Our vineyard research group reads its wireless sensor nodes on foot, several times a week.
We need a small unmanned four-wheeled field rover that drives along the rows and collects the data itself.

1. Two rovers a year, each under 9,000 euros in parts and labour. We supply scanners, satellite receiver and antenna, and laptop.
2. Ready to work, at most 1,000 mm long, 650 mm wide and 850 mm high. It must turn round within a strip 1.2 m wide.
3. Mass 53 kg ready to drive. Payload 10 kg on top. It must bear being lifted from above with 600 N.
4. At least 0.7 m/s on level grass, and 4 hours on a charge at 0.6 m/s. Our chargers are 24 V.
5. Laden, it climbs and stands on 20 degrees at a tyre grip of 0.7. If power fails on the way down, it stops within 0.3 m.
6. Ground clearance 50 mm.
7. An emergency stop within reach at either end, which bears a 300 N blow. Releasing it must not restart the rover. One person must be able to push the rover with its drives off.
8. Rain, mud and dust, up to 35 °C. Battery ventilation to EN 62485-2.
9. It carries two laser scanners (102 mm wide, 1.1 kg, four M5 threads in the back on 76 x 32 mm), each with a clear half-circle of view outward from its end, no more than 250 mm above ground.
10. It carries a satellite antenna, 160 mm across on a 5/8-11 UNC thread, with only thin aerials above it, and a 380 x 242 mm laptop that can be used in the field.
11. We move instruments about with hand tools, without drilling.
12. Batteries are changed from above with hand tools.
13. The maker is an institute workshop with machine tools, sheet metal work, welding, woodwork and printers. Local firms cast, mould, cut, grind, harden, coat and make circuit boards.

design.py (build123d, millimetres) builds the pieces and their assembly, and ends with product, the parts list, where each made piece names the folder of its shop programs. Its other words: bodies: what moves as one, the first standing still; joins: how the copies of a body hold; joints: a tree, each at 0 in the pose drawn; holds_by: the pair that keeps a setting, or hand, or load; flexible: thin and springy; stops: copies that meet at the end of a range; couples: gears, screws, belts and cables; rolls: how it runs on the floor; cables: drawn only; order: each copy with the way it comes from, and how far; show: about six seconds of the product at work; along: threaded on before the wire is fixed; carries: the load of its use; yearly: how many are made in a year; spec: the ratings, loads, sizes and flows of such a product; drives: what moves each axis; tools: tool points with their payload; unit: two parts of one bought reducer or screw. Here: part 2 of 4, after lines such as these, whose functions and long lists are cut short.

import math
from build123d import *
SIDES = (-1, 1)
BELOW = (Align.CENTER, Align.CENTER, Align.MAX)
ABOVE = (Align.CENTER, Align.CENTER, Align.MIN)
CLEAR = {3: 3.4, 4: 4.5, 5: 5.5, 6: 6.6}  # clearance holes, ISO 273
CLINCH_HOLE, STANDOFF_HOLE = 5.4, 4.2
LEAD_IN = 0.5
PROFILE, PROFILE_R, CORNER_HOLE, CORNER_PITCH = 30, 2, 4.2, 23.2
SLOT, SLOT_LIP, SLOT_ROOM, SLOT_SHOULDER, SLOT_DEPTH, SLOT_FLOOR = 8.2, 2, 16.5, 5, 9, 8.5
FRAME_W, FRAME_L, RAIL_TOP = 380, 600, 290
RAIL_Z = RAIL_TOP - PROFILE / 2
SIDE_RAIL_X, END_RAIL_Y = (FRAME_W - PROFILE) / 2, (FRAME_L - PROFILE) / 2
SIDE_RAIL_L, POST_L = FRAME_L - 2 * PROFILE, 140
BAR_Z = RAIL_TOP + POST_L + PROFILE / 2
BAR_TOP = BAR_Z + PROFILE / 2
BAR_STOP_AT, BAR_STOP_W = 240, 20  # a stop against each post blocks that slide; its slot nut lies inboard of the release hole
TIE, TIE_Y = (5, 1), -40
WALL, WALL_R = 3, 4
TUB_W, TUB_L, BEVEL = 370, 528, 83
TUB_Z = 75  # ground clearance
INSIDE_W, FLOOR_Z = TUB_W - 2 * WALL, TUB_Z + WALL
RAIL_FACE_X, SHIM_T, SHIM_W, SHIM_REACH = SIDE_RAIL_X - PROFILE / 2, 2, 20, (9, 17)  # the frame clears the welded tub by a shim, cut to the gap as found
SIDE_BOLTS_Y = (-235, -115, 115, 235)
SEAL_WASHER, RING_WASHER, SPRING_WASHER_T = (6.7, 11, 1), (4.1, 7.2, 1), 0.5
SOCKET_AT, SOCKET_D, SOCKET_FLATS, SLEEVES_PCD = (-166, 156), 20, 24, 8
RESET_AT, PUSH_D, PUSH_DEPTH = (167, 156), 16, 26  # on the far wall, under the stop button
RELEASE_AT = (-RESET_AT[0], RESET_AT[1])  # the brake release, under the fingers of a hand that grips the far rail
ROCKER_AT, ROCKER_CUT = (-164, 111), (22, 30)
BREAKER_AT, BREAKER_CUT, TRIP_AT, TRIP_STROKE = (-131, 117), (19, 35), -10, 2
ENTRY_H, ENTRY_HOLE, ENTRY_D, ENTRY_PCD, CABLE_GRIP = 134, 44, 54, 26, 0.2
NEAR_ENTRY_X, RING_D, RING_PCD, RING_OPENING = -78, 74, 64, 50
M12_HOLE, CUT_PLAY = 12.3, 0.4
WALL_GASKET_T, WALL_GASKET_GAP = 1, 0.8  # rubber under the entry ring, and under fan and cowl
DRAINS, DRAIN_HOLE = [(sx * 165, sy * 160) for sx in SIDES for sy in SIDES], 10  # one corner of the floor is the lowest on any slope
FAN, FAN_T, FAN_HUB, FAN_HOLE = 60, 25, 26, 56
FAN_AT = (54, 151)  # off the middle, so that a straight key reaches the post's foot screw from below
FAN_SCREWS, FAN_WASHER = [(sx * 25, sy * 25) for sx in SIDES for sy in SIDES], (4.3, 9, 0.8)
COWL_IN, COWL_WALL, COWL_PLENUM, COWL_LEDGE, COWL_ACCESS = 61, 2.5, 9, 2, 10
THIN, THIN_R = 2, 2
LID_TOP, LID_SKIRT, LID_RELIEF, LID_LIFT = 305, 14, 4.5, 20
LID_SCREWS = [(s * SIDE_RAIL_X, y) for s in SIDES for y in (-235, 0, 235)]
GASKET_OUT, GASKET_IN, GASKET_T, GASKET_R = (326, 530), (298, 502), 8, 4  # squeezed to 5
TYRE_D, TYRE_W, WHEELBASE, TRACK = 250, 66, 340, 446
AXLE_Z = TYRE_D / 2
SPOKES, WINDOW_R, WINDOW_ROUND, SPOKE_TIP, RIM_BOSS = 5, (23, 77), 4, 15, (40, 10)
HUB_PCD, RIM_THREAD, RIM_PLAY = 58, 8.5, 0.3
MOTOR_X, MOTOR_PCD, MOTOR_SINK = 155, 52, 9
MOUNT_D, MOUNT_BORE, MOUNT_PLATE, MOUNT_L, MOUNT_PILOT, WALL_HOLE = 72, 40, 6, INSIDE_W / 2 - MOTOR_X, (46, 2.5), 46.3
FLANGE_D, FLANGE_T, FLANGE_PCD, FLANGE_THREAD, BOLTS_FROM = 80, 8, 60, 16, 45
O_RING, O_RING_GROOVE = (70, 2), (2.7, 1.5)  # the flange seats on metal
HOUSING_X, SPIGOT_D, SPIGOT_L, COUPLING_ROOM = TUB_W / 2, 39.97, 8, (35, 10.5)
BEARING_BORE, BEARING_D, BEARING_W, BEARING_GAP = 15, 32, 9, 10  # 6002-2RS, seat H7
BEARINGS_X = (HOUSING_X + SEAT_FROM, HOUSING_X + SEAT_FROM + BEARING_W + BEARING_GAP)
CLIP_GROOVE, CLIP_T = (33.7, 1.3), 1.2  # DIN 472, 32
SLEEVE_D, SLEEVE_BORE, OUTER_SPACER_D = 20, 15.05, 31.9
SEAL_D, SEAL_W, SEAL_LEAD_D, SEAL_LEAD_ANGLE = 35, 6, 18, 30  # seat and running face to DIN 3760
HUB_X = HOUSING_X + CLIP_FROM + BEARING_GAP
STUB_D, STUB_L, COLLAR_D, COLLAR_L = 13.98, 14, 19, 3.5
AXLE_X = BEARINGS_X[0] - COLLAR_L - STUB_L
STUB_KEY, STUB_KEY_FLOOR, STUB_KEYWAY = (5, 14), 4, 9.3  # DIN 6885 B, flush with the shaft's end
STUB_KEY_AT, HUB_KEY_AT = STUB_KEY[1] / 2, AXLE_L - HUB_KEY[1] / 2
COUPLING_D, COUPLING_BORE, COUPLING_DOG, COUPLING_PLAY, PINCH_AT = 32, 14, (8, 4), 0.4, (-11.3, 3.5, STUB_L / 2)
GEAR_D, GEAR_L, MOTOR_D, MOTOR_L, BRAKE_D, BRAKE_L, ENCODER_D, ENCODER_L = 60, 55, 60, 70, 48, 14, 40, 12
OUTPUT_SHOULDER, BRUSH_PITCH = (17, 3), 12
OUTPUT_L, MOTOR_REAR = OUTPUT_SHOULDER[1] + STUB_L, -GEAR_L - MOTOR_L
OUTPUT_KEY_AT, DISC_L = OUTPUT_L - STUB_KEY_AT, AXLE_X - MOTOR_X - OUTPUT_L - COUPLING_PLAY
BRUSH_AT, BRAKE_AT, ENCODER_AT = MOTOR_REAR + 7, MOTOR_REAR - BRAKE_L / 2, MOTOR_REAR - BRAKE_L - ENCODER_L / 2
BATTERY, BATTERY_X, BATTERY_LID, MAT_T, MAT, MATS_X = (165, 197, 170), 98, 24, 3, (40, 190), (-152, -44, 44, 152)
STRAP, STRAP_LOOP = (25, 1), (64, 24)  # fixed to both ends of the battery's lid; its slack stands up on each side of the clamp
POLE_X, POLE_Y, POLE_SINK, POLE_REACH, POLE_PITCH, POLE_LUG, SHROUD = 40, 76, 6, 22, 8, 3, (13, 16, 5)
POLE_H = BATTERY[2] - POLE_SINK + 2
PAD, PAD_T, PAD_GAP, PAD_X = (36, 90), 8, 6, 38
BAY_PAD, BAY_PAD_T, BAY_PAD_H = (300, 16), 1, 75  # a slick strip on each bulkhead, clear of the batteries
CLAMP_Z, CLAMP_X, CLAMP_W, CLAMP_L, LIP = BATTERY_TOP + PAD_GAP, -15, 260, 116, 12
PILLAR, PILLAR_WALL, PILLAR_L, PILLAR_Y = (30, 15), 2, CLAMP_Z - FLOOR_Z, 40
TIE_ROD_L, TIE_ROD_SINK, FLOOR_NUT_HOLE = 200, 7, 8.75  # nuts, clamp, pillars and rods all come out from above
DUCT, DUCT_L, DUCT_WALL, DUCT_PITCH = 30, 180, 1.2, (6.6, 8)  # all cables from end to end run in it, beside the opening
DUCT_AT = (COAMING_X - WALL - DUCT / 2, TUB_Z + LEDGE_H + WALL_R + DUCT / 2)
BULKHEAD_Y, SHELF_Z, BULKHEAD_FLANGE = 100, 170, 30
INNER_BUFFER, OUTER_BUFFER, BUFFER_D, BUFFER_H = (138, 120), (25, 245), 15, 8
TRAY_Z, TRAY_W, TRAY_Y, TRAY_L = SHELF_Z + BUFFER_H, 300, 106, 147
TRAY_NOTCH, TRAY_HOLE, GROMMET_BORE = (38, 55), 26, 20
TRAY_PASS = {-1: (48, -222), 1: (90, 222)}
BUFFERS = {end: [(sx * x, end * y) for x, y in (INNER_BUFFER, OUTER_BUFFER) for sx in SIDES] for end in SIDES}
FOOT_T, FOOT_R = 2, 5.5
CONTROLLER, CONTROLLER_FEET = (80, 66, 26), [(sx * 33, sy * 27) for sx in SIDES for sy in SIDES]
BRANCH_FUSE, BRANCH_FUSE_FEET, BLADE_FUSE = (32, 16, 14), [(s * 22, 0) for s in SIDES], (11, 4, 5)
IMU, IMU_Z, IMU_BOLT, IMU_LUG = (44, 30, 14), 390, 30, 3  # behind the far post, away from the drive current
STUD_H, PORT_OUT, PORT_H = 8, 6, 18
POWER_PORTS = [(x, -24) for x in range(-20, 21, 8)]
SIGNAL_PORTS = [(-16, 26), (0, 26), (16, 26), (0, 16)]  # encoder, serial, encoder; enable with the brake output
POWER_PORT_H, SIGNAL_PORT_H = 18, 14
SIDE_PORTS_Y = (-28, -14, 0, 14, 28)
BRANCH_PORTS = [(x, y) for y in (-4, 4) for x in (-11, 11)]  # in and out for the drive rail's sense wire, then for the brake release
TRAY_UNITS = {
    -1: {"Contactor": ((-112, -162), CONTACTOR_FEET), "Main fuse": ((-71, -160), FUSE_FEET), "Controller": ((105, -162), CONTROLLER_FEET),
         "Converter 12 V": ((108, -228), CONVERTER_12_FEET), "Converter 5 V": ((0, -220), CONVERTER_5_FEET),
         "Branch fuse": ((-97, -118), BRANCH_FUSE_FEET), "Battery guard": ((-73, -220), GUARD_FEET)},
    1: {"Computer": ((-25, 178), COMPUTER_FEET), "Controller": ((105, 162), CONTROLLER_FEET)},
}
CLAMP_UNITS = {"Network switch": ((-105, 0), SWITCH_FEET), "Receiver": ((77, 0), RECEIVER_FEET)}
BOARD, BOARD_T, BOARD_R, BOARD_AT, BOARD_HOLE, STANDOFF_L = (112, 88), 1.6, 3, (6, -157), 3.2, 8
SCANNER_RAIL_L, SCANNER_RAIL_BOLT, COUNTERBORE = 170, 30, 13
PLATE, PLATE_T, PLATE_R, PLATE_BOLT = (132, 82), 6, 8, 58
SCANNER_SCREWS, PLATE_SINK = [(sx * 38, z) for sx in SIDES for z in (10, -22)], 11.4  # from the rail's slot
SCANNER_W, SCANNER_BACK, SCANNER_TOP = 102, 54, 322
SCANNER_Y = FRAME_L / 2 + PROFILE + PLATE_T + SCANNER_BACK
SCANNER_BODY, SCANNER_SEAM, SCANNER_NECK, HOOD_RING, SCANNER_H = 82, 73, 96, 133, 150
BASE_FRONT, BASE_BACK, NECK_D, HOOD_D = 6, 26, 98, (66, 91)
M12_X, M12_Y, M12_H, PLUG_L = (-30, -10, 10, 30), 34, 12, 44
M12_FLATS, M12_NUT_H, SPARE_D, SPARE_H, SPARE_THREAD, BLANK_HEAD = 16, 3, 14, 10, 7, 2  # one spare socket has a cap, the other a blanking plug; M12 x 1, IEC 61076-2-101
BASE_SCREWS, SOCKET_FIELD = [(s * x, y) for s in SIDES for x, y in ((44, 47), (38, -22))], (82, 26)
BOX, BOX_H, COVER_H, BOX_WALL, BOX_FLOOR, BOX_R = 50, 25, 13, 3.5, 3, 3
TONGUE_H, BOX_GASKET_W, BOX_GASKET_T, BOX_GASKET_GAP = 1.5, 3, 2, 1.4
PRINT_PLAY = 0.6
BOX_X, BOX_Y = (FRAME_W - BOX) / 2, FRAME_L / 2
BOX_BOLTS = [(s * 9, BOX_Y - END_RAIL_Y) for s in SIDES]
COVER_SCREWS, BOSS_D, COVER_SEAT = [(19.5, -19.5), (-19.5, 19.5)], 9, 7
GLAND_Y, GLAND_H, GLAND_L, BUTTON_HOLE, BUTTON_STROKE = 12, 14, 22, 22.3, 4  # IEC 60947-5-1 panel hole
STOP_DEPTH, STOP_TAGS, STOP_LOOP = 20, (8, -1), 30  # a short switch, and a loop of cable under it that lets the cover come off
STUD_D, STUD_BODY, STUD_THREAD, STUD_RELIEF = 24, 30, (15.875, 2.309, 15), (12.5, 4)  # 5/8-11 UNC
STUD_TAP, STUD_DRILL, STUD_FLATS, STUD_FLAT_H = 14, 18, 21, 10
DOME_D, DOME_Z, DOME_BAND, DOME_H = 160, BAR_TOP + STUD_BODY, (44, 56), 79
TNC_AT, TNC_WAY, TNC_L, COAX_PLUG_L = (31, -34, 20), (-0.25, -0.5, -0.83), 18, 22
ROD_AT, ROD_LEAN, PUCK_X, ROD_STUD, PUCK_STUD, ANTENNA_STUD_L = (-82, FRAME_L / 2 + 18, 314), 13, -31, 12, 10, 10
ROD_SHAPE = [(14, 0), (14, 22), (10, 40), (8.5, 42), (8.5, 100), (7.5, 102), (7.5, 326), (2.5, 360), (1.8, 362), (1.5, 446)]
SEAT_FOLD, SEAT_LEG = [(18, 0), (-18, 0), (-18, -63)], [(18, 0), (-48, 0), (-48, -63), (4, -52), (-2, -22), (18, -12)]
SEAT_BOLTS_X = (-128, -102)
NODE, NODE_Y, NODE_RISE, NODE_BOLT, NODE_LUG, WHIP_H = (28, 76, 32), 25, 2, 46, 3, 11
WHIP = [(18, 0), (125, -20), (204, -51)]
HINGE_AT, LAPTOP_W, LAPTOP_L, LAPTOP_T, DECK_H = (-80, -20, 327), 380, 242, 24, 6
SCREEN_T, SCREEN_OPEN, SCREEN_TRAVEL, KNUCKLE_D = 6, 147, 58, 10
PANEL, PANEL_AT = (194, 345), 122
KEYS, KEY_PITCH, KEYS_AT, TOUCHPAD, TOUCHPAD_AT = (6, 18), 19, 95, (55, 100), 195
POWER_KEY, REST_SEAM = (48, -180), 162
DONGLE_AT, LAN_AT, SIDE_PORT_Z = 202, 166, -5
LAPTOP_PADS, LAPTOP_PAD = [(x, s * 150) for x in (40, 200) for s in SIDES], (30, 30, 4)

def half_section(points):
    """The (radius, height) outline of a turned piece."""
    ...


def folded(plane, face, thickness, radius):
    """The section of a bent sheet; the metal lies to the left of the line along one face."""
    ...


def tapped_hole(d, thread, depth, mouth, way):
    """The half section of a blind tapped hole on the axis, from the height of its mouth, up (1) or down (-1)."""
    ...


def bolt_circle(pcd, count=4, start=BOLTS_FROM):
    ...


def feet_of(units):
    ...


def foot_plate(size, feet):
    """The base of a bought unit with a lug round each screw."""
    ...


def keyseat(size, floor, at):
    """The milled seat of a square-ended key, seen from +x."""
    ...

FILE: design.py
def make_gear_case():
    """The gearmotor's pieces share one origin, on its mounting face."""
    out, pilot, bore = GEAR_D / 2, MOUNT_BORE / 2 - 0.01, OUTPUT_SHOULDER[0] / 2 + 0.05
    with BuildPart() as case:
        revolve(half_section([(bore, 2.5), (pilot - 0.5, 2.5), (pilot, 2), (pilot, 0), (out - 1, 0), (out, -1), (out, -GEAR_L),
                              (6, -GEAR_L), (6, 4 - GEAR_L), (out - 4, 4 - GEAR_L), (out - 4, -16), (bore, -16)]), Axis.Z)
        with Locations(*bolt_circle(MOTOR_PCD, 4, 0)):
            Cylinder(5 / 2, 12, align=BELOW, mode=Mode.SUBTRACT)
    return case.part


def make_gear_output():
    """Shaft, carriers and the planets of both stages."""
    stub, shoulder, step = STUB_D / 2, OUTPUT_SHOULDER[0] / 2, OUTPUT_SHOULDER[1]
    with BuildPart() as output:
        revolve(half_section([(0, OUTPUT_L), (stub - 0.5, OUTPUT_L), (stub, OUTPUT_L - 0.5), (stub, step), (shoulder, step), (shoulder, -16.1), (23, -16.1), (23, -22), (0, -22)]), Axis.Z)
        with Locations((0, 0, -22)), PolarLocations(14.5, 3):
            Cylinder(11, 12, align=BELOW)
        with Locations((0, 0, -34)):
            Cylinder(23, 4, align=BELOW)
        with Locations((0, 0, -38)), PolarLocations(14.5, 3, 60):
            Cylinder(11, 12.9, align=BELOW)
        extrude(keyseat(STUB_KEY, STUB_KEY_FLOOR, OUTPUT_KEY_AT), shoulder, mode=Mode.SUBTRACT)
    return output.part


def make_motor_stator():
    front, rear, out = -GEAR_L, MOTOR_REAR, MOTOR_D / 2
    with BuildPart() as stator:
        revolve(half_section([(3.05, front), (out - 1, front), (out, front - 1), (out, rear + 1), (out - 1, rear), (3.05, rear), (3.05, rear + 5), (out - 2, rear + 5),
                              (out - 2, rear + 20), (20.5, rear + 20), (20.5, front - 10), (out - 2, front - 10), (out - 2, front - 5), (3.05, front - 5)]), Axis.Z)
        with Locations((out - 1, 0, BRUSH_AT)), GridLocations(0, BRUSH_PITCH, 1, 2):
            Box(4, 7, 7)
    return stator.part


def make_motor_rotor():
    """Pinion, armature, commutator, brake disc and code disc."""
    front, rear = -GEAR_L, MOTOR_REAR
    with BuildPart() as rotor:
        revolve(half_section([(0, -39), (3.2, -39), (3.2, front + 2), (3, front + 2), (3, front - 5.1), (15, front - 5.1), (20, front - 12), (20, rear + 22), (15, rear + 16), (8, rear + 16),
                              (8, rear + 5.1), (3, rear + 5.1), (3, rear - 0.1), (16, rear - 0.1), (16, rear - 3.9), (3, rear - 3.9), (3, ENCODER_AT + 1), (13, ENCODER_AT + 1),
                              (13, ENCODER_AT), (0, ENCODER_AT)]), Axis.Z)
    return rotor.part


def make_motor_brake():
    """Springs press the rotor's disc against the motor's end shield, until the magnet lifts them; drawn lifted."""
    rear, out = MOTOR_REAR, BRAKE_D / 2
    with BuildPart() as brake:
        revolve(half_section([(out - 4, rear), (out, rear), (out, rear - BRAKE_L), (3.2, rear - BRAKE_L), (3.2, rear - 4), (out - 4, rear - 4)]), Axis.Z)
        with Locations((out + 0.5, 0, BRAKE_AT)):
            Box(5, 8, 6)
    return brake.part


def make_encoder():
    rear, out = MOTOR_REAR - BRAKE_L, ENCODER_D / 2
    with BuildPart() as encoder:
        revolve(half_section([(out - 2, rear), (out, rear), (out, rear - ENCODER_L + 1), (out - 1, rear - ENCODER_L), (0, rear - ENCODER_L), (0, rear - ENCODER_L + 2), (out - 2, rear - ENCODER_L + 2)]), Axis.Z)
        with Locations((out + 0.5, 0, ENCODER_AT)):
            Box(5, 16, 8)
    return encoder.part


def make_ring(bore, outside, length):
    with BuildPart() as ring:
        Cylinder(outside / 2, length, align=ABOVE)
        Hole(bore / 2)
    return ring.part


def make_outer_ring():
    with BuildPart() as ring:
        add(make_ring(21, BEARING_D, BEARING_W))
        chamfer(ring.edges().filter_by(GeomType.CIRCLE).group_by(SortBy.RADIUS)[-1], 0.3)
    return ring.part


def make_circlip():
    with BuildPart() as clip:
        with BuildSketch():
            Circle(CLIP_GROOVE[0] / 2)
            with Locations((0.6, 0)):
                Circle(CLIP_GROOVE[0] / 2 - 2.6, mode=Mode.SUBTRACT)
            with PolarLocations(13.9, 2, -25, 100):
                Circle(2.7)
                Circle(1.25, mode=Mode.SUBTRACT)
            with Locations((15, 0)):
                Rectangle(10, 8, mode=Mode.SUBTRACT)
        extrude(amount=CLIP_T)
    return clip.part


def make_lip_seal():
    """Its sprung lip faces the weather, at +z, and a second lip backs it."""
    out, lip = SEAL_D / 2 + 0.1, SLEEVE_D / 2 - 0.4
    with BuildPart() as seal:
        revolve(half_section([(out, 0), (out, SEAL_W), (out - 1.5, SEAL_W), (out - 1.5, 1.5), (lip + 2, 1.5), (lip + 2, 5.2), (lip + 0.8, 5.2), (lip, 4.3),
                              (lip + 0.8, 2.8), (lip + 0.8, 1.2), (lip + 0.2, 0.3), (lip + 0.6, 0)]), Axis.Z)
    return seal.part


def make_key(size):
    with BuildPart() as key:
        Box(size[0], *size, align=(Align.MIN, Align.CENTER, Align.CENTER))
    return key.part


# ---- Scanner, head down; z = 0 is its upturned base, and it looks toward -y

def scanner_plan():
    with BuildSketch() as plan:
        Circle(SCANNER_W / 2)
        Rectangle(SCANNER_W, SCANNER_BACK, align=(Align.CENTER, Align.MIN))
        fillet(plan.vertices().group_by(Axis.Y)[-1], 4)
    return plan.sketch


def scanner_base_side():
    """The base is a wedge, thick at the back."""
    front = -SCANNER_W / 2
    with BuildSketch(Plane.YZ) as side:
        Polygon((front, -BASE_FRONT), (0, -BASE_FRONT - 3), (SCANNER_BACK, -BASE_BACK), (SCANNER_BACK, 0), (front, 0), align=None)
    return side.sketch


def make_scanner_base():
    with BuildPart() as base:
        extrude(scanner_plan(), -BASE_BACK)
        extrude(scanner_base_side(), SCANNER_W, both=True, mode=Mode.INTERSECT)
        with Locations((0, -10)):  # the type plate, and a rib before the sockets
            Box(50, 32, 0.6, align=ABOVE)
        with Locations((0, 14)):
            Box(38, 8, 2, align=ABOVE)
        with BuildSketch():  # the seam round the sockets
            with Locations((0, M12_Y)):
                RectangleRounded(*SOCKET_FIELD, 9)
            offset(amount=-1.5, mode=Mode.SUBTRACT)
        extrude(amount=-1, mode=Mode.SUBTRACT)
        with BuildSketch():
            with Locations(*[(x, M12_Y) for x in M12_X]):
                RegularPolygon(M12_FLATS / 2, 6, major_radius=False)
        extrude(amount=M12_NUT_H)
        with Locations(*[(x, M12_Y) for x in M12_X[::3] + M12_X[2:3]]):
            Cylinder(12 / 2, M12_H, align=ABOVE)
        with Locations((M12_X[1], M12_Y, SPARE_H)):
            Cylinder(SPARE_D / 2, SPARE_H, align=BELOW)
            Cylinder(12 / 2, SPARE_THREAD, align=BELOW, mode=Mode.SUBTRACT)
        with Locations(*BASE_SCREWS):
            Cylinder(3.5, 3.5, align=BELOW, mode=Mode.SUBTRACT)
        with BuildSketch(Plane.XY.offset(-3.5)):  # the heads of the scanner's own screws
            with Locations(*BASE_SCREWS):
                Circle(2.75)
                RegularPolygon(1.25, 6, major_radius=False, mode=Mode.SUBTRACT)
        extrude(amount=2.5)
    return base.part


def make_socket_cap():
    with BuildPart() as cap:
        Cylinder(7.5, 10, align=ABOVE)
        fillet(cap.edges().group_by(Axis.Z)[-1], 2)
        Cylinder(12 / 2, 7, align=ABOVE, mode=Mode.SUBTRACT)
    return cap.part


def make_blanking_plug():
    """Its head seals on the socket's rim."""
    with BuildPart() as plug:
        Cylinder(SPARE_D / 2, BLANK_HEAD, align=ABOVE)
        chamfer(plug.edges().group_by(Axis.Z)[-1], LEAD_IN)
        Cylinder(12 / 2, SPARE_THREAD - 1, align=BELOW)
        with Locations((0, 0, BLANK_HEAD)):
            Box(9, 1.5, 1.5, align=BELOW, mode=Mode.SUBTRACT)
    return plug.part


def make_scanner_housing():
    out = SCANNER_W / 2
    front = Plane.XZ.offset(out + 1)
    with BuildPart() as panel:  # the recessed status panel
        with BuildSketch(front):
            with BuildLine():
                Polyline((-18, -42), (-18, -72), (18, -72), (18, -42))
                ThreePointArc((18, -42), (0, -37), (-18, -42))
            make_face()
            fillet(vertices(), 3)
        extrude(amount=-10)
        Cylinder(out - 0.8, SCANNER_NECK, align=BELOW, mode=Mode.SUBTRACT)
    with BuildPart() as housing:
        extrude(scanner_plan(), -SCANNER_BODY)
        extrude(scanner_base_side(), SCANNER_W, both=True, mode=Mode.SUBTRACT)
        with Locations((0, 0, -SCANNER_SEAM)):
            Box(SCANNER_W, out, SCANNER_SEAM, align=(Align.CENTER, Align.MAX, Align.MAX), mode=Mode.SUBTRACT)
            Cylinder(NECK_D / 2, SCANNER_NECK - SCANNER_SEAM, align=BELOW)
        add(panel.part, mode=Mode.SUBTRACT)
        with BuildSketch(front):
            with Locations((0, -49)):
                Rectangle(9, 12)
            with Locations((-11, -52), (-11, -64), (11, -64)):
                Circle(3)
            with Locations((11, -52), (0, -64)):
                Circle(1.6)
            with Locations((0, -SCANNER_SEAM - 13)):
                Rectangle(11, 22)
        extrude(amount=-5, mode=Mode.SUBTRACT)
        for s in SIDES:  # side fixing bosses
            with Locations(*[Location((s * out, y, -SCANNER_SEAM - 3), (0, s * 90, 0)) for y in (8, 44)]):
                Cylinder(5, 2)
                Cylinder(2.5, 10, mode=Mode.SUBTRACT)
        with Locations(*[(x, SCANNER_BACK, RAIL_Z + z - SCANNER_TOP) for x, z in SCANNER_SCREWS]):
            Cylinder(5 / 2, 16, rotation=(90, 0, 0), mode=Mode.SUBTRACT)
    return housing.part


def make_scanner_hood():
    neck, ring = HOOD_D[0] / 2, HOOD_D[1] / 2
    with BuildPart() as hood:
        revolve(half_section([(0, -SCANNER_NECK), (neck + 5, -SCANNER_NECK), (neck + 5, -SCANNER_NECK - 2), (neck, -SCANNER_NECK - 3), (ring - 1, -HOOD_RING), (ring, -HOOD_RING),
                              (ring, -SCANNER_H), (0, -SCANNER_H)]), Axis.Z)
        fillet(hood.edges().group_by(Axis.Z)[0], 4)
    return hood.part


def make_m12_plug():
    with BuildPart() as plug:
        revolve(half_section([(6, 0), (7.5, 0), (7.5, 12), (6.3, 12), (6.3, 14), (7.2, 14), (7.2, 30), (5.2, 34), (4.4, PLUG_L), (0, PLUG_L), (0, 8), (6, 8)]), Axis.Z)
        with Locations((0, 0, 2)), PolarLocations(7.5, 12):  # the nut's ribs
            Box(1, 1.6, 8, align=ABOVE, mode=Mode.SUBTRACT)
    return plug.part


# ---- Stop boxes

def make_stop_box():
    with BuildPart() as box:
        with BuildSketch():
            RectangleRounded(BOX, BOX, BOX_R)
        extrude(amount=BOX_H)
        with BuildSketch(Plane.XY.offset(BOX_H)):
            RectangleRounded(BOX - BOX_WALL, BOX - BOX_WALL, BOX_R - 1)
        extrude(amount=TONGUE_H)  # it locates the cover and presses the gasket
        extrude(Plane.XY.offset(BOX_FLOOR) * box_room(), BOX_H, mode=Mode.SUBTRACT)
        with Locations(*BOX_BOLTS):
            Hole(CLEAR[6] / 2)
        with Locations(*[(x, y, BOX_H + TONGUE_H) for x, y in COVER_SCREWS]):
            Cylinder(2.3 / 2, 14, align=BELOW, mode=Mode.SUBTRACT)
        with Locations(Plane.YZ.offset(BOX / 2)), Locations((GLAND_Y, GLAND_H)):
            Cylinder(M12_HOLE / 2, 2 * BOX_WALL, mode=Mode.SUBTRACT)
    return box.part


def make_stop_gasket():
    """It runs round the cover's screws too."""
    with BuildPart() as gasket:
        with BuildSketch():
            RectangleRounded(BOX - BOX_WALL, BOX - BOX_WALL, BOX_R - 1)
            add(box_room(BOX - BOX_WALL - 2 * BOX_GASKET_W), mode=Mode.SUBTRACT)
            with Locations(*COVER_SCREWS):
                Circle(3 / 2, mode=Mode.SUBTRACT)
        extrude(amount=BOX_GASKET_T)
    return gasket.part


def box_room(size=BOX - 2 * BOX_WALL):
    with BuildSketch() as room:
        Rectangle(size, size)
        with Locations(*COVER_SCREWS):
            Circle(BOSS_D / 2, mode=Mode.SUBTRACT)
    return room.sketch


def make_stop_cover():
    with BuildPart() as cover:
        with BuildSketch():
            RectangleRounded(BOX, BOX, BOX_R)
        extrude(amount=COVER_H)
        fillet(cover.edges().group_by(Axis.Z)[-1], 1)
        chamfer(cover.edges().group_by(Axis.Z)[0], 0.3)
        with BuildSketch():
            RectangleRounded(BOX - BOX_WALL + PRINT_PLAY, BOX - BOX_WALL + PRINT_PLAY, BOX_R - 1)
        extrude(amount=TONGUE_H + BOX_GASKET_GAP, mode=Mode.SUBTRACT)
        extrude(box_room(), COVER_H - WALL, mode=Mode.SUBTRACT)
        Hole(BUTTON_HOLE / 2)
        with Locations(*[(x, y, COVER_H) for x, y in COVER_SCREWS]):
            CounterBoreHole(3.2 / 2, 6.2 / 2, COVER_H - COVER_SEAT)
    return cover.part


def make_stop_switch():
    """Collar, contact block and its tags; z = 0 is the panel's face."""
    with BuildPart() as switch:
        revolve(half_section([(0, -STOP_DEPTH), (10.5, -STOP_DEPTH), (10.5, -12), (11, -12), (11, 0), (14, 0), (14, 3), (13, 4), (6.05, 4), (6.05, 0), (8.2, 0),
                              (8.2, -2 - BUTTON_STROKE), (0, -2 - BUTTON_STROKE)]), Axis.Z)
        with Locations((*STOP_TAGS, -STOP_DEPTH)):
            Box(4, 4, 7, align=BELOW)
    return switch.part


def make_stop_button():
    low = 4 + BUTTON_STROKE
    with BuildPart() as button:
        revolve(half_section([(0, -2), (8, -2), (8, 0), (6, 0), (6, low), (14, low), (16, low + 13), (16, low + 17), (0, low + 18)]), Axis.Z)
        fillet(button.edges().filter_by(GeomType.CIRCLE).group_by(Axis.Z)[-1], 2)
    return button.part


def make_gland():
    """Body with its hexagon, and a domed cap nut."""
    bore = (5 - CABLE_GRIP) / 2
    with BuildPart() as gland:
        revolve(half_section([(bore, -8), (6, -8), (6, 8), (7.4, 8), (7.4, 18), (5, GLAND_L), (bore, GLAND_L)]), Axis.Z)
        for start, height in ((0, 4), (8, 9)):
            with BuildSketch(Plane.XY.offset(start)):
                RegularPolygon(7.5, 6, major_radius=False)
                Circle(bore, mode=Mode.SUBTRACT)
            extrude(amount=height)
    return gland.part


# ---- Antennas

def make_antenna_stud():
    major, _, length = STUD_THREAD
    body, relief, top = STUD_D / 2, STUD_RELIEF[0] / 2, STUD_BODY + length
    with BuildPart() as stud:
        revolve(half_section([(0, 0), (body, 0), (body, STUD_BODY - LEAD_IN), (body - LEAD_IN, STUD_BODY), (relief, STUD_BODY), (relief, STUD_BODY + STUD_RELIEF[1]),
                              (major / 2, STUD_BODY + STUD_RELIEF[1]), (major / 2, top - 1.5), (major / 2 - 1.5, top), (0, top)]), Axis.Z)
        revolve(tapped_hole(6, STUD_TAP, STUD_DRILL, 0, 1), Axis.Z, mode=Mode.SUBTRACT)
        with GridLocations(STUD_FLATS + 4, 0, 2, 1):  # spanner flats
            Box(4, STUD_D, STUD_FLAT_H, align=ABOVE, mode=Mode.SUBTRACT)
    return stud.part


def make_dome_base():
    out, bore = DOME_D / 2, STUD_THREAD[0] / 2
    with BuildPart() as base:
        revolve(half_section([(bore, 0), (14, 0), (17, 12), (44, 14), (53, 19), (out - 2, DOME_BAND[0]), (0, DOME_BAND[0]), (0, 18), (bore, 18)]), Axis.Z)
        with Locations(Plane(TNC_AT, z_dir=TNC_WAY)):
            Cylinder(7.5, 14)
            Cylinder(11.1 / 2, TNC_L, align=ABOVE)
    return base.part


def make_dome_cap():
    out, (low, high) = DOME_D / 2, DOME_BAND
    with BuildPart() as cap:
        with BuildSketch(Plane.XZ):
            with BuildLine():
                Polyline((0, DOME_H), (0, low), (out - 1, low), (out, low + 2), (out, high - 3), (out - 2, high), (out - 5, high))
                TangentArc((0, DOME_H), (out - 5, high), tangent=(1, 0))
            make_face()
        revolve(axis=Axis.Z)
    return cap.part


def make_coax_plug():
    with BuildPart() as plug:
        revolve(half_section([(11.1 / 2, 0), (7.5, 0), (7.5, 10), (5.5, 12), (3.5, COAX_PLUG_L), (0, COAX_PLUG_L), (0, 8), (11.1 / 2, 8)]), Axis.Z)
    return plug.part


ROD_SEAT = Location(ROD_AT, (0, ROD_LEAN, 0))


def seat_leg():
    """The upright leg of the antenna bracket with its two screw holes."""
    bolts = [(ROD_SEAT.inverse() * Pos(x, 0, RAIL_Z)).position for x in SEAT_BOLTS_X]
    with BuildSketch() as leg:
        Polygon(*SEAT_LEG, align=None)
        fillet(leg.vertices().filter_by_position(Axis.Y, -100, -15), 4)
        with Locations(*[(p.X, p.Z) for p in bolts]):
            Circle(CLEAR[6] / 2, mode=Mode.SUBTRACT)
    return leg.sketch


def seat_holes():
    return [(ROD_STUD + CUT_PLAY, (0, 3)), (PUCK_STUD + CUT_PLAY, (PUCK_X, 3))]


def make_antenna_bracket():
    with BuildPart() as bracket:
        extrude(folded(Plane.YZ, SEAT_FOLD, WALL, WALL_R), PLATE[0], both=True)
        extrude(Plane.XZ * seat_leg(), PROFILE, both=True, mode=Mode.INTERSECT)
        for d, at in seat_holes():
            with Locations(at):
                Hole(d / 2)
    return bracket.part


def make_rod_antenna():
    with BuildPart() as rod:
        revolve(half_section([(0, -ANTENNA_STUD_L), (ROD_STUD / 2, -ANTENNA_STUD_L), (ROD_STUD / 2, 0), *ROD_SHAPE, (0, ROD_SHAPE[-1][1])]), Axis.Z)
    return rod.part


def make_puck_antenna():
    with BuildPart() as puck:
        Cylinder(14, 12, align=ABOVE)
        fillet(puck.edges().group_by(Axis.Z)[-1], 6)
        Cylinder(PUCK_STUD / 2, ANTENNA_STUD_L, align=BELOW)
    return puck.part


def make_radio_node():
    """Its back lies on x = 0, with the bar's slot along y."""
    wide, long, high = NODE
    with BuildPart() as node:
        with Locations((wide / 2, 0, NODE_RISE)):
            Box(*NODE)
        fillet(node.edges().filter_by(Axis.Y).group_by(Axis.X)[-1], 3)
        with BuildSketch(Plane.YZ):
            SlotCenterToCenter(2 * NODE_BOLT, 14)
            with GridLocations(2 * NODE_BOLT, 0, 2, 1):
                Circle(CLEAR[6] / 2, mode=Mode.SUBTRACT)
        extrude(amount=NODE_LUG)
        with Locations((wide / 2, 0, NODE_RISE + high / 2)), GridLocations(0, 18, 1, 4):
            Box(wide - 8, 8, 3)
        with Locations((wide / 2, 0, NODE_RISE - high / 2)), GridLocations(0, 26, 1, 3):
            Cylinder(4, 2 * PORT_OUT)
        with Locations((wide, 0, WHIP_H)):
            Cylinder(5 / 2, 14, rotation=(0, 90, 0), mode=Mode.SUBTRACT)
    return node.part


def make_whip():
    """It points along +x and droops under its weight."""
    with BuildPart() as whip:
        with BuildLine(Plane.XZ) as path:
            Spline(*WHIP, tangents=[(1, 0), (1, -0.42)])
        with BuildSketch(Plane.YZ.offset(WHIP[0][0])):
            Circle(0.9)
        sweep(path=path.line)
        with BuildSketch():
            Polygon((-6, 0), (WHIP[0][0], 0), (WHIP[0][0], 2), (6, 4), (0, 4), (0, 2.5), (-6, 2.5), align=None)
        revolve(axis=Axis.X)
    return whip.part


# ---- Laptop; its hinge is the y axis, and the screen is drawn shut

def make_laptop_base():
    rear, under = KNUCKLE_D / 2 + 1, DECK_H - LAPTOP_T
    with BuildPart() as base:
        with BuildSketch(Plane.XY.offset(under)):
            with Locations(((LAPTOP_L + rear) / 2, 0)):
                Rectangle(LAPTOP_L - rear, LAPTOP_W)
            fillet(vertices().group_by(Axis.X)[-1], 12)
        extrude(amount=LAPTOP_T)
        chamfer(base.faces().sort_by(Axis.Z)[0].edges().filter_by_position(Axis.X, 20, LAPTOP_L), 6)
        with Locations((rear, 0, under)):  # the heel that stops the screen
            Box(9, LAPTOP_W - 20, 10, align=(Align.MAX, Align.CENTER, Align.MIN))
        with Locations(Rot(0, -SCREEN_OPEN, 0)), Locations((-KNUCKLE_D / 2, 0, 0)):
            Box(20, LAPTOP_W, 20, align=(Align.MIN, Align.CENTER, Align.MIN), mode=Mode.SUBTRACT)
        with GridLocations(0, 280, 1, 2):
            Cylinder(KNUCKLE_D / 2, 30, rotation=(90, 0, 0))
            Box(rear, 30, KNUCKLE_D - 2, align=(Align.MIN, Align.CENTER, Align.CENTER))
        Cylinder(2.05, 290, rotation=(90, 0, 0), mode=Mode.SUBTRACT)
        with Locations((KEYS_AT, 0, DECK_H)):
            Box(KEYS[0] * KEY_PITCH + 2, KEYS[1] * KEY_PITCH + 2, 3, align=BELOW, mode=Mode.SUBTRACT)
        with Locations((TOUCHPAD_AT, -20, DECK_H)):
            Box(*TOUCHPAD, 0.8, align=BELOW, mode=Mode.SUBTRACT)
            with Locations((TOUCHPAD[0] / 4, 0)):  # the edge of its keys
                Box(1, TOUCHPAD[1], 1.3, align=BELOW, mode=Mode.SUBTRACT)
        with Locations((22, 0, DECK_H)):
            Box(10, 320, 0.8, align=BELOW, mode=Mode.SUBTRACT)
        with Locations((*POWER_KEY, DECK_H)):
            Cylinder(6, 1, align=BELOW, mode=Mode.SUBTRACT)
            Cylinder(4.5, 1, align=BELOW)
        with Locations((rear, 0, DECK_H)), GridLocations(0, 346, 1, 2):  # seams of the hinge covers
            Box(20, 8, 1.5, align=(Align.MIN, Align.CENTER, Align.MAX), mode=Mode.SUBTRACT)
        with Locations((REST_SEAM, 0, DECK_H)):
            Box(1, LAPTOP_W, 0.5, align=BELOW, mode=Mode.SUBTRACT)
        with Locations((DONGLE_AT, -LAPTOP_W / 2, SIDE_PORT_Z)):
            Box(12, 20, 4.5, mode=Mode.SUBTRACT)
        with Locations((LAN_AT, -LAPTOP_W / 2, SIDE_PORT_Z)):
            Box(12, 20, 8, mode=Mode.SUBTRACT)
    return base.part


def make_laptop_keys():
    with BuildPart() as keys:
        with Locations((KEYS_AT, 0, DECK_H - 3)):
            Box(KEYS[0] * KEY_PITCH + 2, KEYS[1] * KEY_PITCH + 2, 1, align=ABOVE)
            with GridLocations(KEY_PITCH, KEY_PITCH, *KEYS):
                Box(KEY_PITCH - 3, KEY_PITCH - 3, 3.4, align=ABOVE)
    return keys.part


def make_laptop_screen():
    face, knuckle = DECK_H + 1, KNUCKLE_D / 2
    with BuildPart() as screen:
        with BuildSketch(Plane.XY.offset(face)):
            with Locations(((LAPTOP_L - knuckle) / 2, 0)):
                Rectangle(LAPTOP_L + knuckle, LAPTOP_W)
            fillet(vertices().group_by(Axis.X)[-1], 8)
        extrude(amount=SCREEN_T)
        Cylinder(knuckle, 249.6, rotation=(90, 0, 0))
        Box(KNUCKLE_D - 4, 249.6, face, align=ABOVE)
        Cylinder(2, 286, rotation=(90, 0, 0))
        with Locations((PANEL_AT, 0, face)):
            Box(PANEL[0] + 2.4, PANEL[1] + 2.4, 2, align=ABOVE, mode=Mode.SUBTRACT)
        with Locations((LAPTOP_L - 11, 0, face)):
            Cylinder(2.5, 1, align=ABOVE, mode=Mode.SUBTRACT)
    return screen.part


def make_laptop_panel():
    with BuildPart() as panel:
        with Locations((PANEL_AT, 0, DECK_H + 1.6)):
            Box(*PANEL, 1.4, align=ABOVE)
    return panel.part


def make_side_plug(tongue, body):
    """A plug that sticks out of the laptop toward -y."""
    with BuildPart() as plug:
        Box(*body, align=(Align.CENTER, Align.MAX, Align.CENTER))
        fillet(plug.edges().filter_by(Axis.Y), 2)
        Box(12.04, 10, tongue, align=(Align.CENTER, Align.MIN, Align.CENTER))
    return plug.part


def make_laptop_pad():
    with BuildPart() as pad:
        Box(*LAPTOP_PAD, align=BELOW)
    return pad.part


# ---- Fittings in the end walls; z = 0 is the wall's outer face

def make_cable_entry(cables):
    """Each way grips its own cable."""
    with BuildPart() as entry:
        revolve(half_section([(0, 6), (ENTRY_D / 2 - 4, 6), (ENTRY_D / 2, 2), (ENTRY_D / 2, 0), (ENTRY_HOLE / 2 + 0.1, 0), (ENTRY_HOLE / 2 + 0.1, -WALL), (ENTRY_HOLE / 2 + 1.5, -WALL),
                              (ENTRY_HOLE / 2 - 1, -WALL - 4), (0, -WALL - 4)]), Axis.Z)
        for d, at in zip(cables, bolt_circle(ENTRY_PCD, len(cables), 90)):
            with Locations(at):
                Hole((d - CABLE_GRIP) / 2)
    return entry.part


def make_push_button():
    """Bezel, button, body and plug."""
    body = PUSH_D / 2
    with BuildPart() as button:
        revolve(half_section([(0, -PUSH_DEPTH), (body - 2, -PUSH_DEPTH), (body - 2, -14), (body, -14), (body, 0), (body + 1.5, 0), (body + 1.5, 1), (body, 2), (6.5, 2), (6.5, 1), (6, 1), (6, 3), (0, 3)]), Axis.Z)
    return button.part


def make_charging_socket():
    """Its live contacts are sleeves, sunk in the insert: plus, minus and the pilot that starts the fan."""
    with BuildPart() as socket:
        revolve(half_section([(0, -14), (SOCKET_D / 2, -14), (SOCKET_D / 2, 14), (8, 14), (8, 3), (0, 3)]), Axis.Z)
        with BuildSketch():
            RegularPolygon(SOCKET_FLATS / 2, 6, major_radius=False)
        extrude(amount=3)
        Cylinder(6.8, 10, align=ABOVE)
        with Locations(*[(x, y, 10) for x, y in bolt_circle(SLEEVES_PCD, 3, 90)]):
            Cylinder(1.2, 7, align=BELOW, mode=Mode.SUBTRACT)
        with Locations(*[(x, y, -14) for x, y in bolt_circle(SLEEVES_PCD, 3, 90)]):
            Cylinder(1.8, PORT_OUT, align=BELOW)
    return socket.part


def snap_in_switch(cut, depth):
    """Bezel, body, two barbs and two blades."""
    with BuildPart() as switch:
        with BuildSketch():
            RectangleRounded(cut[0] + 4, cut[1] + 4, 1.5)
        extrude(amount=2.5)
        with BuildSketch():
            RectangleRounded(*cut, 0.5)
        extrude(amount=-depth)
        with BuildSketch(Plane.YZ):
            Polygon((-cut[1] / 2 - 0.8, -WALL), (-cut[1] / 2, -WALL - 5), (cut[1] / 2, -WALL - 5), (cut[1] / 2 + 0.8, -WALL), align=None)
        extrude(amount=5, both=True)
        with Locations((0, 0, -depth)), GridLocations(0, 14, 1, 2):
            Box(6.3, 0.8, STUD_H, align=BELOW)
    return switch.part


def make_rocker_switch():
    with BuildPart() as switch:
        add(snap_in_switch(ROCKER_CUT, 20))
        with BuildSketch(Plane.YZ):
            Polygon((-12, 2), (12, 2), (12, 3.5), (0, 4.5), (-12, 8), align=None)
        extrude(amount=8.5, both=True)
    return switch.part


def make_breaker():
    with BuildPart() as breaker:
        add(snap_in_switch(BREAKER_CUT, 30))
        with Locations((0, 0, -30)):  # the auxiliary contact's plug
            Box(8, 4, STUD_H, align=BELOW)
        with Locations((0, 6, 2.5)):
            Box(10, 12, 3, align=ABOVE)
        with Locations((0, TRIP_AT, 0)):
            Box(6.2, 6.2, 6, mode=Mode.SUBTRACT)
            Box(9.2, 6.2, 1.5 + TRIP_STROKE, align=BELOW, mode=Mode.SUBTRACT)
    return breaker.part


def make_breaker_button():
    with BuildPart() as button:
        with BuildSketch(Plane.XY.offset(2.5 + TRIP_STROKE)):
            with Locations((0, TRIP_AT)):
                SlotOverall(16, 11)
        extrude(amount=4)
        fillet(button.edges().group_by(Axis.Z)[-1], 1.5)
        with Locations((0, TRIP_AT, 0)):
            Box(6, 6, 2.5 + TRIP_STROKE, align=ABOVE)
            Box(9, 6, 1.5, align=BELOW)
    return button.part


# ---- Units inside; z = 0 is the face that they stand on

def make_battery():
    """Its poles lie toward +x, sunk below its top."""
    wide, long, high = BATTERY
    with BuildPart() as battery:
        with BuildSketch():
            RectangleRounded(wide - 2, long - 2, 5)
        extrude(amount=high)
        with BuildSketch(Plane.XY.offset(high)):
            RectangleRounded(wide, long, 6)
        extrude(amount=-BATTERY_LID)
        with Locations(*[(wide / 2, s * long / 2, high) for s in SIDES]):
            Box(80, 70, POLE_SINK, align=BELOW, mode=Mode.SUBTRACT)
        with Locations(*[(BATTERY_X - POLE_X, s * POLE_Y, POLE_H) for s in SIDES]):
            Cylinder(8, 2, align=BELOW)
            Cylinder(6 / 2, 12, align=BELOW, mode=Mode.SUBTRACT)
    return battery.part

def make_battery_strap():
    (wide, thick), (loop_from, loop_h), side, high = STRAP, STRAP_LOOP, BATTERY[1] / 2, BATTERY[2]
    right = [(side, high - BATTERY_LID), (side, high), (side - 4, high + loop_h), (loop_from + 4, high + loop_h), (loop_from, high)]
    inside = right + [(-y, z) for y, z in right[::-1]]
    with BuildPart() as strap:
        with BuildSketch(Plane.YZ):
            Polygon(*inside, align=None)
            offset(amount=thick)
            Polygon(*inside, align=None, mode=Mode.SUBTRACT)
            Rectangle(2 * BATTERY[1], 2 * (high - BATTERY_LID), mode=Mode.SUBTRACT)
        extrude(amount=wide / 2, both=True)
    return strap.part


def make_pole_terminal():
    with BuildPart() as terminal:
        with BuildSketch():
            with Locations((0, POLE_REACH / 2 - 4)):
                RectangleRounded(3 * POLE_PITCH + 2, POLE_REACH + 8, 2)
        extrude(amount=POLE_LUG)
        with Locations((0, POLE_REACH - 6)):
            Box(3 * POLE_PITCH + 2, 12, 11, align=ABOVE)
        with Locations((0, 0, POLE_LUG)):
            add(make_ring(*SHROUD))
        Hole(CLEAR[6] / 2)
    return terminal.part


def make_pole_cap():
    """It is pushed over the shroud round the terminal's screw."""
    _, shroud, high = SHROUD
    with BuildPart() as cap:
        Cylinder(shroud / 2 + 1.5, high + 1, align=ABOVE)
        fillet(cap.edges().group_by(Axis.Z)[-1], 1)
        Cylinder(shroud / 2 - 0.2, high - 0.5, align=ABOVE, mode=Mode.SUBTRACT)
    return cap.part


def make_cable_duct():
    """Channel and clip-on cover as one"""
    with BuildPart() as duct:
        with BuildSketch(Plane.XZ):
            Rectangle(DUCT, DUCT)
            offset(amount=-DUCT_WALL, mode=Mode.SUBTRACT)
        extrude(amount=DUCT_L / 2, both=True)
    return duct.part


def make_inertial_unit():
    """A tongue in the post's slot, along x, keeps it square."""
    with BuildPart() as unit:
        Box(*IMU, align=ABOVE)
        chamfer(unit.edges().group_by(Axis.Z)[-1], 1)
        with BuildSketch():
            SlotCenterToCenter(2 * IMU_BOLT, 14)
            with GridLocations(2 * IMU_BOLT, 0, 2, 1):
                Circle(CLEAR[6] / 2, mode=Mode.SUBTRACT)
        extrude(amount=IMU_LUG)
        Box(IMU[0], SLOT - 0.2, 1, align=BELOW)
        Cylinder(4, IMU[2] + PORT_OUT, align=ABOVE)
    return unit.part


def boxed_unit(size, feet, fins=0):
    """A case on its lugs, with cooling grooves along x."""
    with BuildPart() as unit:
        extrude(foot_plate(size, feet), FOOT_T)
        Box(*size, align=ABOVE)
        chamfer(unit.edges().group_by(Axis.Z)[-1], 1)
        if fins:
            with Locations((0, size[1] / 2 - 3.5 * fins - 2, size[2])), GridLocations(0, 7, 1, fins):
                Box(size[0], 4, size[2] / 5, align=BELOW, mode=Mode.SUBTRACT)
    return unit.part


def make_top_unit(size, feet, sockets, socket, fins=0):
    with BuildPart() as unit:
        add(boxed_unit(size, feet, fins))
        with Locations(*[(x, y, size[2]) for x, y in sockets]):
            Box(*socket, PORT_OUT, align=ABOVE)
    return unit.part


def make_side_unit(size, feet, side):
    with BuildPart() as unit:
        add(boxed_unit(size, feet))
        with Locations(*[(side * size[0] / 2, y, PORT_H) for y in SIDE_PORTS_Y]):
            Box(2 * PORT_OUT, 12, 10)
    return unit.part


def make_stud_unit(size, feet, studs, sockets=()):
    with BuildPart() as unit:
        add(make_top_unit(size, feet, sockets, (14, 8)) if sockets else boxed_unit(size, feet))
        with BuildSketch(Plane.XY.offset(size[2])):
            with Locations(*studs):
                RegularPolygon(5, 6, major_radius=False)
        extrude(amount=4)
        with Locations(*[(x, y, size[2]) for x, y in studs]):
            Cylinder(3, STUD_H, align=ABOVE)
    return unit.part


def make_branch_fuse():
    with BuildPart() as holder:
        add(make_top_unit(BRANCH_FUSE, BRANCH_FUSE_FEET, BRANCH_PORTS, (6, 6)))
        with Locations(*[(0, y, BRANCH_FUSE[2]) for _, y in BRANCH_PORTS[::2]]):
            Box(*BLADE_FUSE, align=ABOVE)
    return holder.part


def converter_ports(size):
    """The input and two outputs, along the edge toward -y."""
    return [(x, 6 - size[1] / 2) for x in (-10, 0, 10)]


def make_controller_sink():
    wide, long, high = CONTROLLER
    with BuildPart() as sink:
        extrude(foot_plate(CONTROLLER, CONTROLLER_FEET), FOOT_T)
        with GridLocations(wide - 23, 0, 2, 1):
            Box(3, 42, high, align=ABOVE)
        with GridLocations(wide - 12, 5, 2, 9):
            Box(12, 2, high, align=ABOVE)
    return sink.part


def make_controller_board():
    with BuildPart() as board:
        with Locations((0, 0, FOOT_T)):
            Box(53, 62, 3.6, align=ABOVE)
            with Locations((0, POWER_PORTS[0][1])):
                Box(50, 12, POWER_PORT_H - FOOT_T - 2, align=ABOVE)
            with Locations(*POWER_PORTS):
                Cylinder(3, POWER_PORT_H - FOOT_T, align=ABOVE)
            with Locations(*SIGNAL_PORTS):
                Box(13, 7, SIGNAL_PORT_H - FOOT_T, align=ABOVE)
            with GridLocations(30, 0, 2, 1):
                Cylinder(8, 22, align=ABOVE)
            Box(7, 22, 12, align=ABOVE)
    return board.part


def make_buffer():
    """Rubber mount: an M4 stud below, an M4 thread above."""
    with BuildPart() as buffer:
        Cylinder(BUFFER_D / 2, BUFFER_H, align=ABOVE)
        Cylinder(4 / 2, 6, align=BELOW)
        with Locations((0, 0, BUFFER_H)):
            Cylinder(4 / 2, 5, align=BELOW, mode=Mode.SUBTRACT)
    return buffer.part


def make_grommet():
    bore, neck = GROMMET_BORE / 2, TRAY_HOLE / 2
    with BuildPart() as grommet:
        revolve(half_section([(bore, -2), (neck, -2), (neck + 1.5, 0), (neck, 0), (neck, THIN), (neck + 2.5, THIN), (neck + 2, THIN + 2), (bore, THIN + 2)]), Axis.Z)
    return grommet.part


# ---- Fasteners

KEY_SIZE = {3: 2, 4: 3, 5: 4, 6: 5, 8: 6}
BUTTON_HEAD = {3: (5.7, 1.65), 4: (7.6, 2.2), 6: (10.5, 3.3), 8: (14, 4.4)}
CAP_HEAD = {4: 7, 5: 8.5, 6: 10}


def make_screw(kind, d, length):
    r = d / 2
    if kind == "cap":
        head, top = [(CAP_HEAD[d] / 2, 0), (CAP_HEAD[d] / 2, 0.9 * d), (CAP_HEAD[d] / 2 - 0.1 * d, d)], d
    elif kind == "button":
        wide, top = BUTTON_HEAD[d]
        head = [(wide / 2, 0), (wide / 2, 0.15 * top), (0.42 * wide, 0.5 * top), (0.22 * wide, top)]
    else:
        head, top = [(1.12 * d, 0)], 0
    neck = -0.62 * d if kind == "sunk" else 0
    with BuildPart() as screw:
        revolve(half_section([(0, -length), (0.8 * r, -length), (r, 0.1 * d - length), (r, neck), *head, (0, top)]), Axis.Z)
        with BuildSketch(Plane.XY.offset(top)):
            RegularPolygon(KEY_SIZE[d] / 2 if kind == "cap" else 0.31 * d, 6, major_radius=False)
        extrude(amount=-0.35 * d, mode=Mode.SUBTRACT)
    return screw.part


def make_tapping_screw():
    with BuildPart() as screw:
        revolve(half_section([(0, -16), (0.3, -16), (1.45, -13.7), (1.45, 0), (2.75, 0), (2.75, 1.3), (1.8, 2.4), (0, 2.4)]), Axis.Z)
        with Locations((0, 0, 2.4)), PolarLocations(0, 2, 0, 180):
            Box(3, 0.6, 1.4, align=BELOW, mode=Mode.SUBTRACT)
    return screw.part


def make_stud_bolt(length):
    with BuildPart() as bolt:
        Cylinder(6 / 2, length, align=BELOW)
    return bolt.part


def make_nut(d, flats, height):
    with BuildPart() as nut:
        with BuildSketch():
            RegularPolygon(flats / 2, 6, major_radius=False)
            Circle(d / 2, mode=Mode.SUBTRACT)
        extrude(amount=height)
    return nut.part


def make_clinch_nut():
    with BuildPart() as nut:
        Cylinder(7.9 / 2, 2, align=ABOVE)
        Cylinder(CLINCH_HOLE / 2, 0.9, align=BELOW)
        Hole(4 / 2)
    return nut.part


def make_lock_nut():
    with BuildPart() as nut:
        add(make_nut(6, 10, 5.2))
        revolve(half_section([(3, 5.2), (4.7, 5.2), (4, 7), (3, 7)]), Axis.Z)
    return nut.part


def make_floor_nut():
    """A clinch nut with a closed end, which keeps the floor tight."""
    with BuildPart() as nut:
        revolve(half_section([(3, -1.4), (FLOOR_NUT_HOLE / 2, -1.4), (FLOOR_NUT_HOLE / 2, 0), (5.5, 0), (5.5, 4), (4.5, 5), (4.5, 10), (3.5, 11), (0, 11), (0, 9.5), (3, 9.5)]), Axis.Z)
    return nut.part


def make_slot_nut():
    """z = 0 is the profile's face, and the slot runs along x."""
    right = [(3.9, -1.2), (3.9, -SLOT_LIP), (7, -SLOT_LIP), (7, -5.5), (5, -7.5)]
    with BuildPart() as nut:
        with BuildSketch(Plane.YZ):
            Polygon(*[(-y, z) for y, z in right], *right[::-1], align=None)
        extrude(amount=8, both=True)
        Hole(6 / 2)
        with Locations((5.5, 0, -7)):  # the sprung ball that keeps it in its place
            Sphere(SLOT_DEPTH - 7)
    return nut.part


# ---- Where the copies stand

UP, DOWN = (0, 0, 1), (0, 0, -1)
CORNERS = {"near left": (-1, -1), "near right": (1, -1), "far right": (1, 1), "far left": (-1, 1)}
ENDS = [Rot(0, 0, 0), Rot(0, 0, 180)]
TRAY_TOP, CLAMP_TOP, BOX_TOP = TRAY_Z + THIN, CLAMP_Z + THIN, BOX_H + COVER_H
SCANNER_RAIL_Y, PLATE_Y, WASHER_M6 = END_RAIL_Y + PROFILE, FRAME_L / 2 + PROFILE, 1.6


def facing(at, way, along=None):
    return Plane(at, x_dir=along, z_dir=way).location


def within(frames, *local):
    return [frame * at for frame in frames for at in local]


def raised(spots, by):
    return within(spots, Pos(0, 0, by))


def flipped(spots):
    return within(spots, Rot(180, 0, 0))


def level(points, z):
    return [Pos(x, y, z) for x, y in points]


def on_wall(x, height, end=-1):
    return facing((x, end * TUB_L / 2, TUB_Z + height), (0, end, 0), (-end, 0, 0))


def standing(name):
    return [Location((*units[name][0], TRAY_TOP), (0, 0, 180 if name == "Controller" and end > 0 else 0)) for end, units in TRAY_UNITS.items() if name in units]


# On a drive's frame z is the distance from the rover's middle, and x points up.
DRIVES = [facing((0, end * WHEELBASE / 2, AXLE_Z), (side, 0, 0), UP) for side, end in CORNERS.values()]
GEARMOTORS, HUBS = raised(DRIVES, MOTOR_X), raised(DRIVES, HUB_X)
OUTPUTS = within(GEARMOTORS, Rot(0, 0, 90))
COUPLING_HUBS = {"motor": raised(OUTPUTS, OUTPUT_SHOULDER[1]), "axle": flipped(raised(DRIVES, AXLE_X + STUB_L))}
BEARINGS = within(DRIVES, *[Pos(0, 0, x) for x in BEARINGS_X])
HUB_BOLTS = within(HUBS, *level(bolt_circle(HUB_PCD, SPOKES, 0), 0))
SCANNERS = within(ENDS, Pos(0, -SCANNER_Y, SCANNER_TOP))
PLATES = within(ENDS, facing((0, -PLATE_Y, RAIL_Z), (0, -1, 0), (1, 0, 0)))
BOXES = within(ENDS, Pos(-BOX_X, -BOX_Y, RAIL_TOP))
GLANDS = within(BOXES, facing((BOX / 2, GLAND_Y, GLAND_H), (1, 0, 0), (0, 1, 0)))
BATTERIES = within(ENDS, Pos(-BATTERY_X, 0, FLOOR_Z + MAT_T))
POLES = [Location((sx * POLE_X, sy * POLE_Y, FLOOR_Z + MAT_T + POLE_H), (0, 0, 90 - sy * 90)) for sy in SIDES for sx in SIDES]
BULKHEADS = within(ENDS, Location((0, -BULKHEAD_Y, FLOOR_Z), (0, 0, 180)))
LAPTOP, DOME = Pos(HINGE_AT), Pos(0, 0, DOME_Z)
OPEN_SCREEN = LAPTOP * Rot(0, -SCREEN_OPEN, 0)
COAX_PLUG = DOME * facing(TNC_AT, TNC_WAY) * Pos(0, 0, TNC_L - 8)
RADIO = Pos(PROFILE / 2, NODE_Y, BAR_Z)
INERTIAL = facing((0, FRAME_L / 2, IMU_Z), (0, 1, 0), UP)
NEAR_ENTRY, FAN_PLACE = on_wall(NEAR_ENTRY_X, ENTRY_H), on_wall(*FAN_AT, 1)
RING_FACE, GASKET_SUNK = WALL_GASKET_GAP + WALL, (WALL_GASKET_GAP - WALL_GASKET_T) / 2
FAN_SEAT, FAN_FACE = FAN_PLACE * Pos(0, 0, WALL_GASKET_GAP), WALL_GASKET_GAP + FAN_T + COWL_WALL
PUSH_BUTTONS = [on_wall(*at, 1) for at in (RESET_AT, RELEASE_AT)]
RING_BOLTS, FAN_BOLTS = within([NEAR_ENTRY], *level(bolt_circle(RING_PCD), 0)), within([FAN_PLACE], *level(FAN_SCREWS, 0))
PILLARS = level([(0, s * PILLAR_Y) for s in SIDES], 0)
BOARD_PLACE = Pos(*BOARD_AT, TRAY_Z + STANDOFF_L)
POWER_UNITS = [name for name in TRAY_UNITS[-1] if name != "Controller"]
ALL_BUFFERS = BUFFERS[-1] + BUFFERS[1]
UNIT_FEET = {"power tray": level(feet_of(TRAY_UNITS[-1]), TRAY_Z), "computer tray": level(feet_of(TRAY_UNITS[1]), TRAY_Z), "clamp": level(feet_of(CLAMP_UNITS), CLAMP_Z)}
SEAT_HOLES = [ROD_SEAT * Pos(at) for _, at in seat_holes()]

# Each slot nut stands on its profile's face, with x along the slot.
SLOTS = {
    "side wall": [facing((s * RAIL_FACE_X, y, RAIL_Z), (-s, 0, 0), (0, 1, 0)) for s in SIDES for y in SIDE_BOLTS_Y],
    "lid": [facing((x, y, RAIL_TOP), UP, (0, 1, 0)) for x, y in LID_SCREWS],
    "scanner rail": within(ENDS, *[facing((s * SCANNER_RAIL_BOLT, -FRAME_L / 2, RAIL_Z), (0, -1, 0), (1, 0, 0)) for s in SIDES]),
    "scanner plate": within(PLATES, *[Pos(s * PLATE_BOLT, 0, 0) for s in SIDES]),
    "stop box": within(BOXES, *level(BOX_BOLTS, 0)),
    "antenna bracket": [facing((x, FRAME_L / 2, RAIL_Z), (0, 1, 0), (1, 0, 0)) for x in SEAT_BOLTS_X],
    "radio node": [RADIO * facing((0, s * NODE_BOLT, 0), (1, 0, 0), (0, 1, 0)) for s in SIDES],
    "dome": [facing((0, 0, BAR_TOP), UP, (0, 1, 0))],
    "inertial unit": within([INERTIAL], *[Pos(s * IMU_BOLT, 0, 0) for s in SIDES]),
    "bar stop": [facing((0, s * BAR_STOP_AT, BAR_Z - PROFILE / 2), DOWN, (0, s, 0)) for s in SIDES],
}
WASHERS = {"lid": raised(SLOTS["lid"], LID_TOP - RAIL_TOP), "scanner rail": raised(SLOTS["scanner rail"], PROFILE - SLOT_DEPTH), "scanner plate": raised(SLOTS["scanner plate"], PLATE_T),
           "clamp": raised(PILLARS, CLAMP_TOP)}
SEAL_WASHERS = {"side wall": raised(SLOTS["side wall"], SHIM_T + WALL), "stop box": raised(SLOTS["stop box"], BOX_FLOOR),
                "flange": within(DRIVES, *level(bolt_circle(FLANGE_PCD), HOUSING_X + FLANGE_T))}
SEALED = {use: raised(spots, SEAL_WASHER[2]) for use, spots in SEAL_WASHERS.items()}

# piece: its places, or its places for each use
PLACES = {
    "Tub shell": [Pos(0, 0, TUB_Z)],
    "Side wall": within(ENDS[::-1], Pos(TUB_W / 2, 0, TUB_Z)),
    "Bulkhead": BULKHEADS,
    "Tray bracket": within(ENDS, Pos(0, WALL - TUB_L / 2, SHELF_Z - WALL)),
    "End rail": [facing((0, s * END_RAIL_Y, RAIL_Z), (1, 0, 0), UP) for s in SIDES],
    "Side rail": [facing((s * SIDE_RAIL_X, 0, RAIL_Z), (0, 1, 0), UP) for s in SIDES],
    "Post": [Pos(0, s * END_RAIL_Y, RAIL_TOP + POST_L / 2) for s in SIDES],
    "Top bar": [facing((0, 0, BAR_Z), (0, 1, 0), UP)],
    "Cable tie": [facing((0, TIE_Y, BAR_Z), (0, 1, 0), UP)],
    "Bar stop": SLOTS["bar stop"],
    "Frame shim": [facing((s * RAIL_FACE_X, y, RAIL_Z), (-s, 0, 0), UP) for s in SIDES for y in SIDE_BOLTS_Y],
    "Scanner rail": within(ENDS, facing((0, -SCANNER_RAIL_Y, RAIL_Z), (1, 0, 0), UP)),
    "Scanner plate": PLATES,
    "Lid": [Pos(0, 0, LID_TOP)],
    "Lid gasket": [Pos(0, 0, LID_TOP - THIN - GASKET_T)],
    "Lid spacer": SLOTS["lid"],
    "Battery mat": level([(x, 0) for x in MATS_X], FLOOR_Z),
    "Bay pad": within(BULKHEADS, facing((0, 0, BAY_PAD_H), (0, -1, 0), (1, 0, 0))),
    "Battery": BATTERIES,
    "Battery strap": BATTERIES,
    "Pole terminal": POLES,
    "Pole cap": raised(POLES, POLE_LUG + 0.5),
    "Battery pillar": raised(PILLARS, FLOOR_Z),
    "Floor nut": flipped(raised(PILLARS, TUB_Z)),
    "Drain valve": flipped(level(DRAINS, TUB_Z)),
    "Tie rod": raised(PILLARS, TUB_Z - TIE_ROD_SINK + TIE_ROD_L),
    "Clamp nut": raised(WASHERS["clamp"], WASHER_M6),
    "Cable duct": [Pos(DUCT_AT[0], 0, DUCT_AT[1])],
    "Battery clamp": [Pos(CLAMP_X, 0, CLAMP_Z)],
    "Clamp pad": level([(s * PAD_X, 0) for s in SIDES], CLAMP_Z - PAD_T),
    "Power tray": [Pos(0, -TRAY_Y, TRAY_Z)],
    "Computer tray": [Pos(0, TRAY_Y, TRAY_Z)],
    "Rubber mount": level(ALL_BUFFERS, SHELF_Z),
    "Tray grommet": level(TRAY_PASS.values(), TRAY_Z),
    "Distribution board": [BOARD_PLACE],
    "Controller sink": standing("Controller"),
    "Controller board": standing("Controller"),
    **{name: standing(name) for name in (*POWER_UNITS, "Computer")},
    **{name: [Pos(*at, CLAMP_TOP)] for name, (at, _) in CLAMP_UNITS.items()},
    "Inertial unit": [INERTIAL],
    **{name: GEARMOTORS for name in ("Gear case", "Motor stator", "Motor rotor", "Motor brake", "Encoder", "Motor mount")},
    "Gear output": OUTPUTS,
    "Coupling hub": COUPLING_HUBS,
    "Coupling screw": {use: within(hubs, facing(PINCH_AT, (0, 1, 0))) for use, hubs in COUPLING_HUBS.items()},
    "Coupling disc": raised(DRIVES, AXLE_X - DISC_L),
    "Coupling key": {"motor": within(OUTPUTS, Pos(STUB_KEY_FLOOR, 0, OUTPUT_KEY_AT)), "axle": within(DRIVES, Pos(STUB_KEY_FLOOR, 0, AXLE_X + STUB_KEY_AT))},
    "Axle": raised(DRIVES, AXLE_X),
    "Flange O-ring": raised(DRIVES, HOUSING_X + O_RING_GROOVE[1] / 2),
    "Bearing housing": raised(DRIVES, HOUSING_X),
    "Bearing outer ring": BEARINGS,
    "Bearing inner ring": BEARINGS,
    "Axle sleeve": raised(DRIVES, BEARINGS_X[0] + BEARING_W),
    "Seal sleeve": raised(DRIVES, BEARINGS_X[1] + BEARING_W),
    "Outer spacer": raised(DRIVES, BEARINGS_X[0] + BEARING_W),
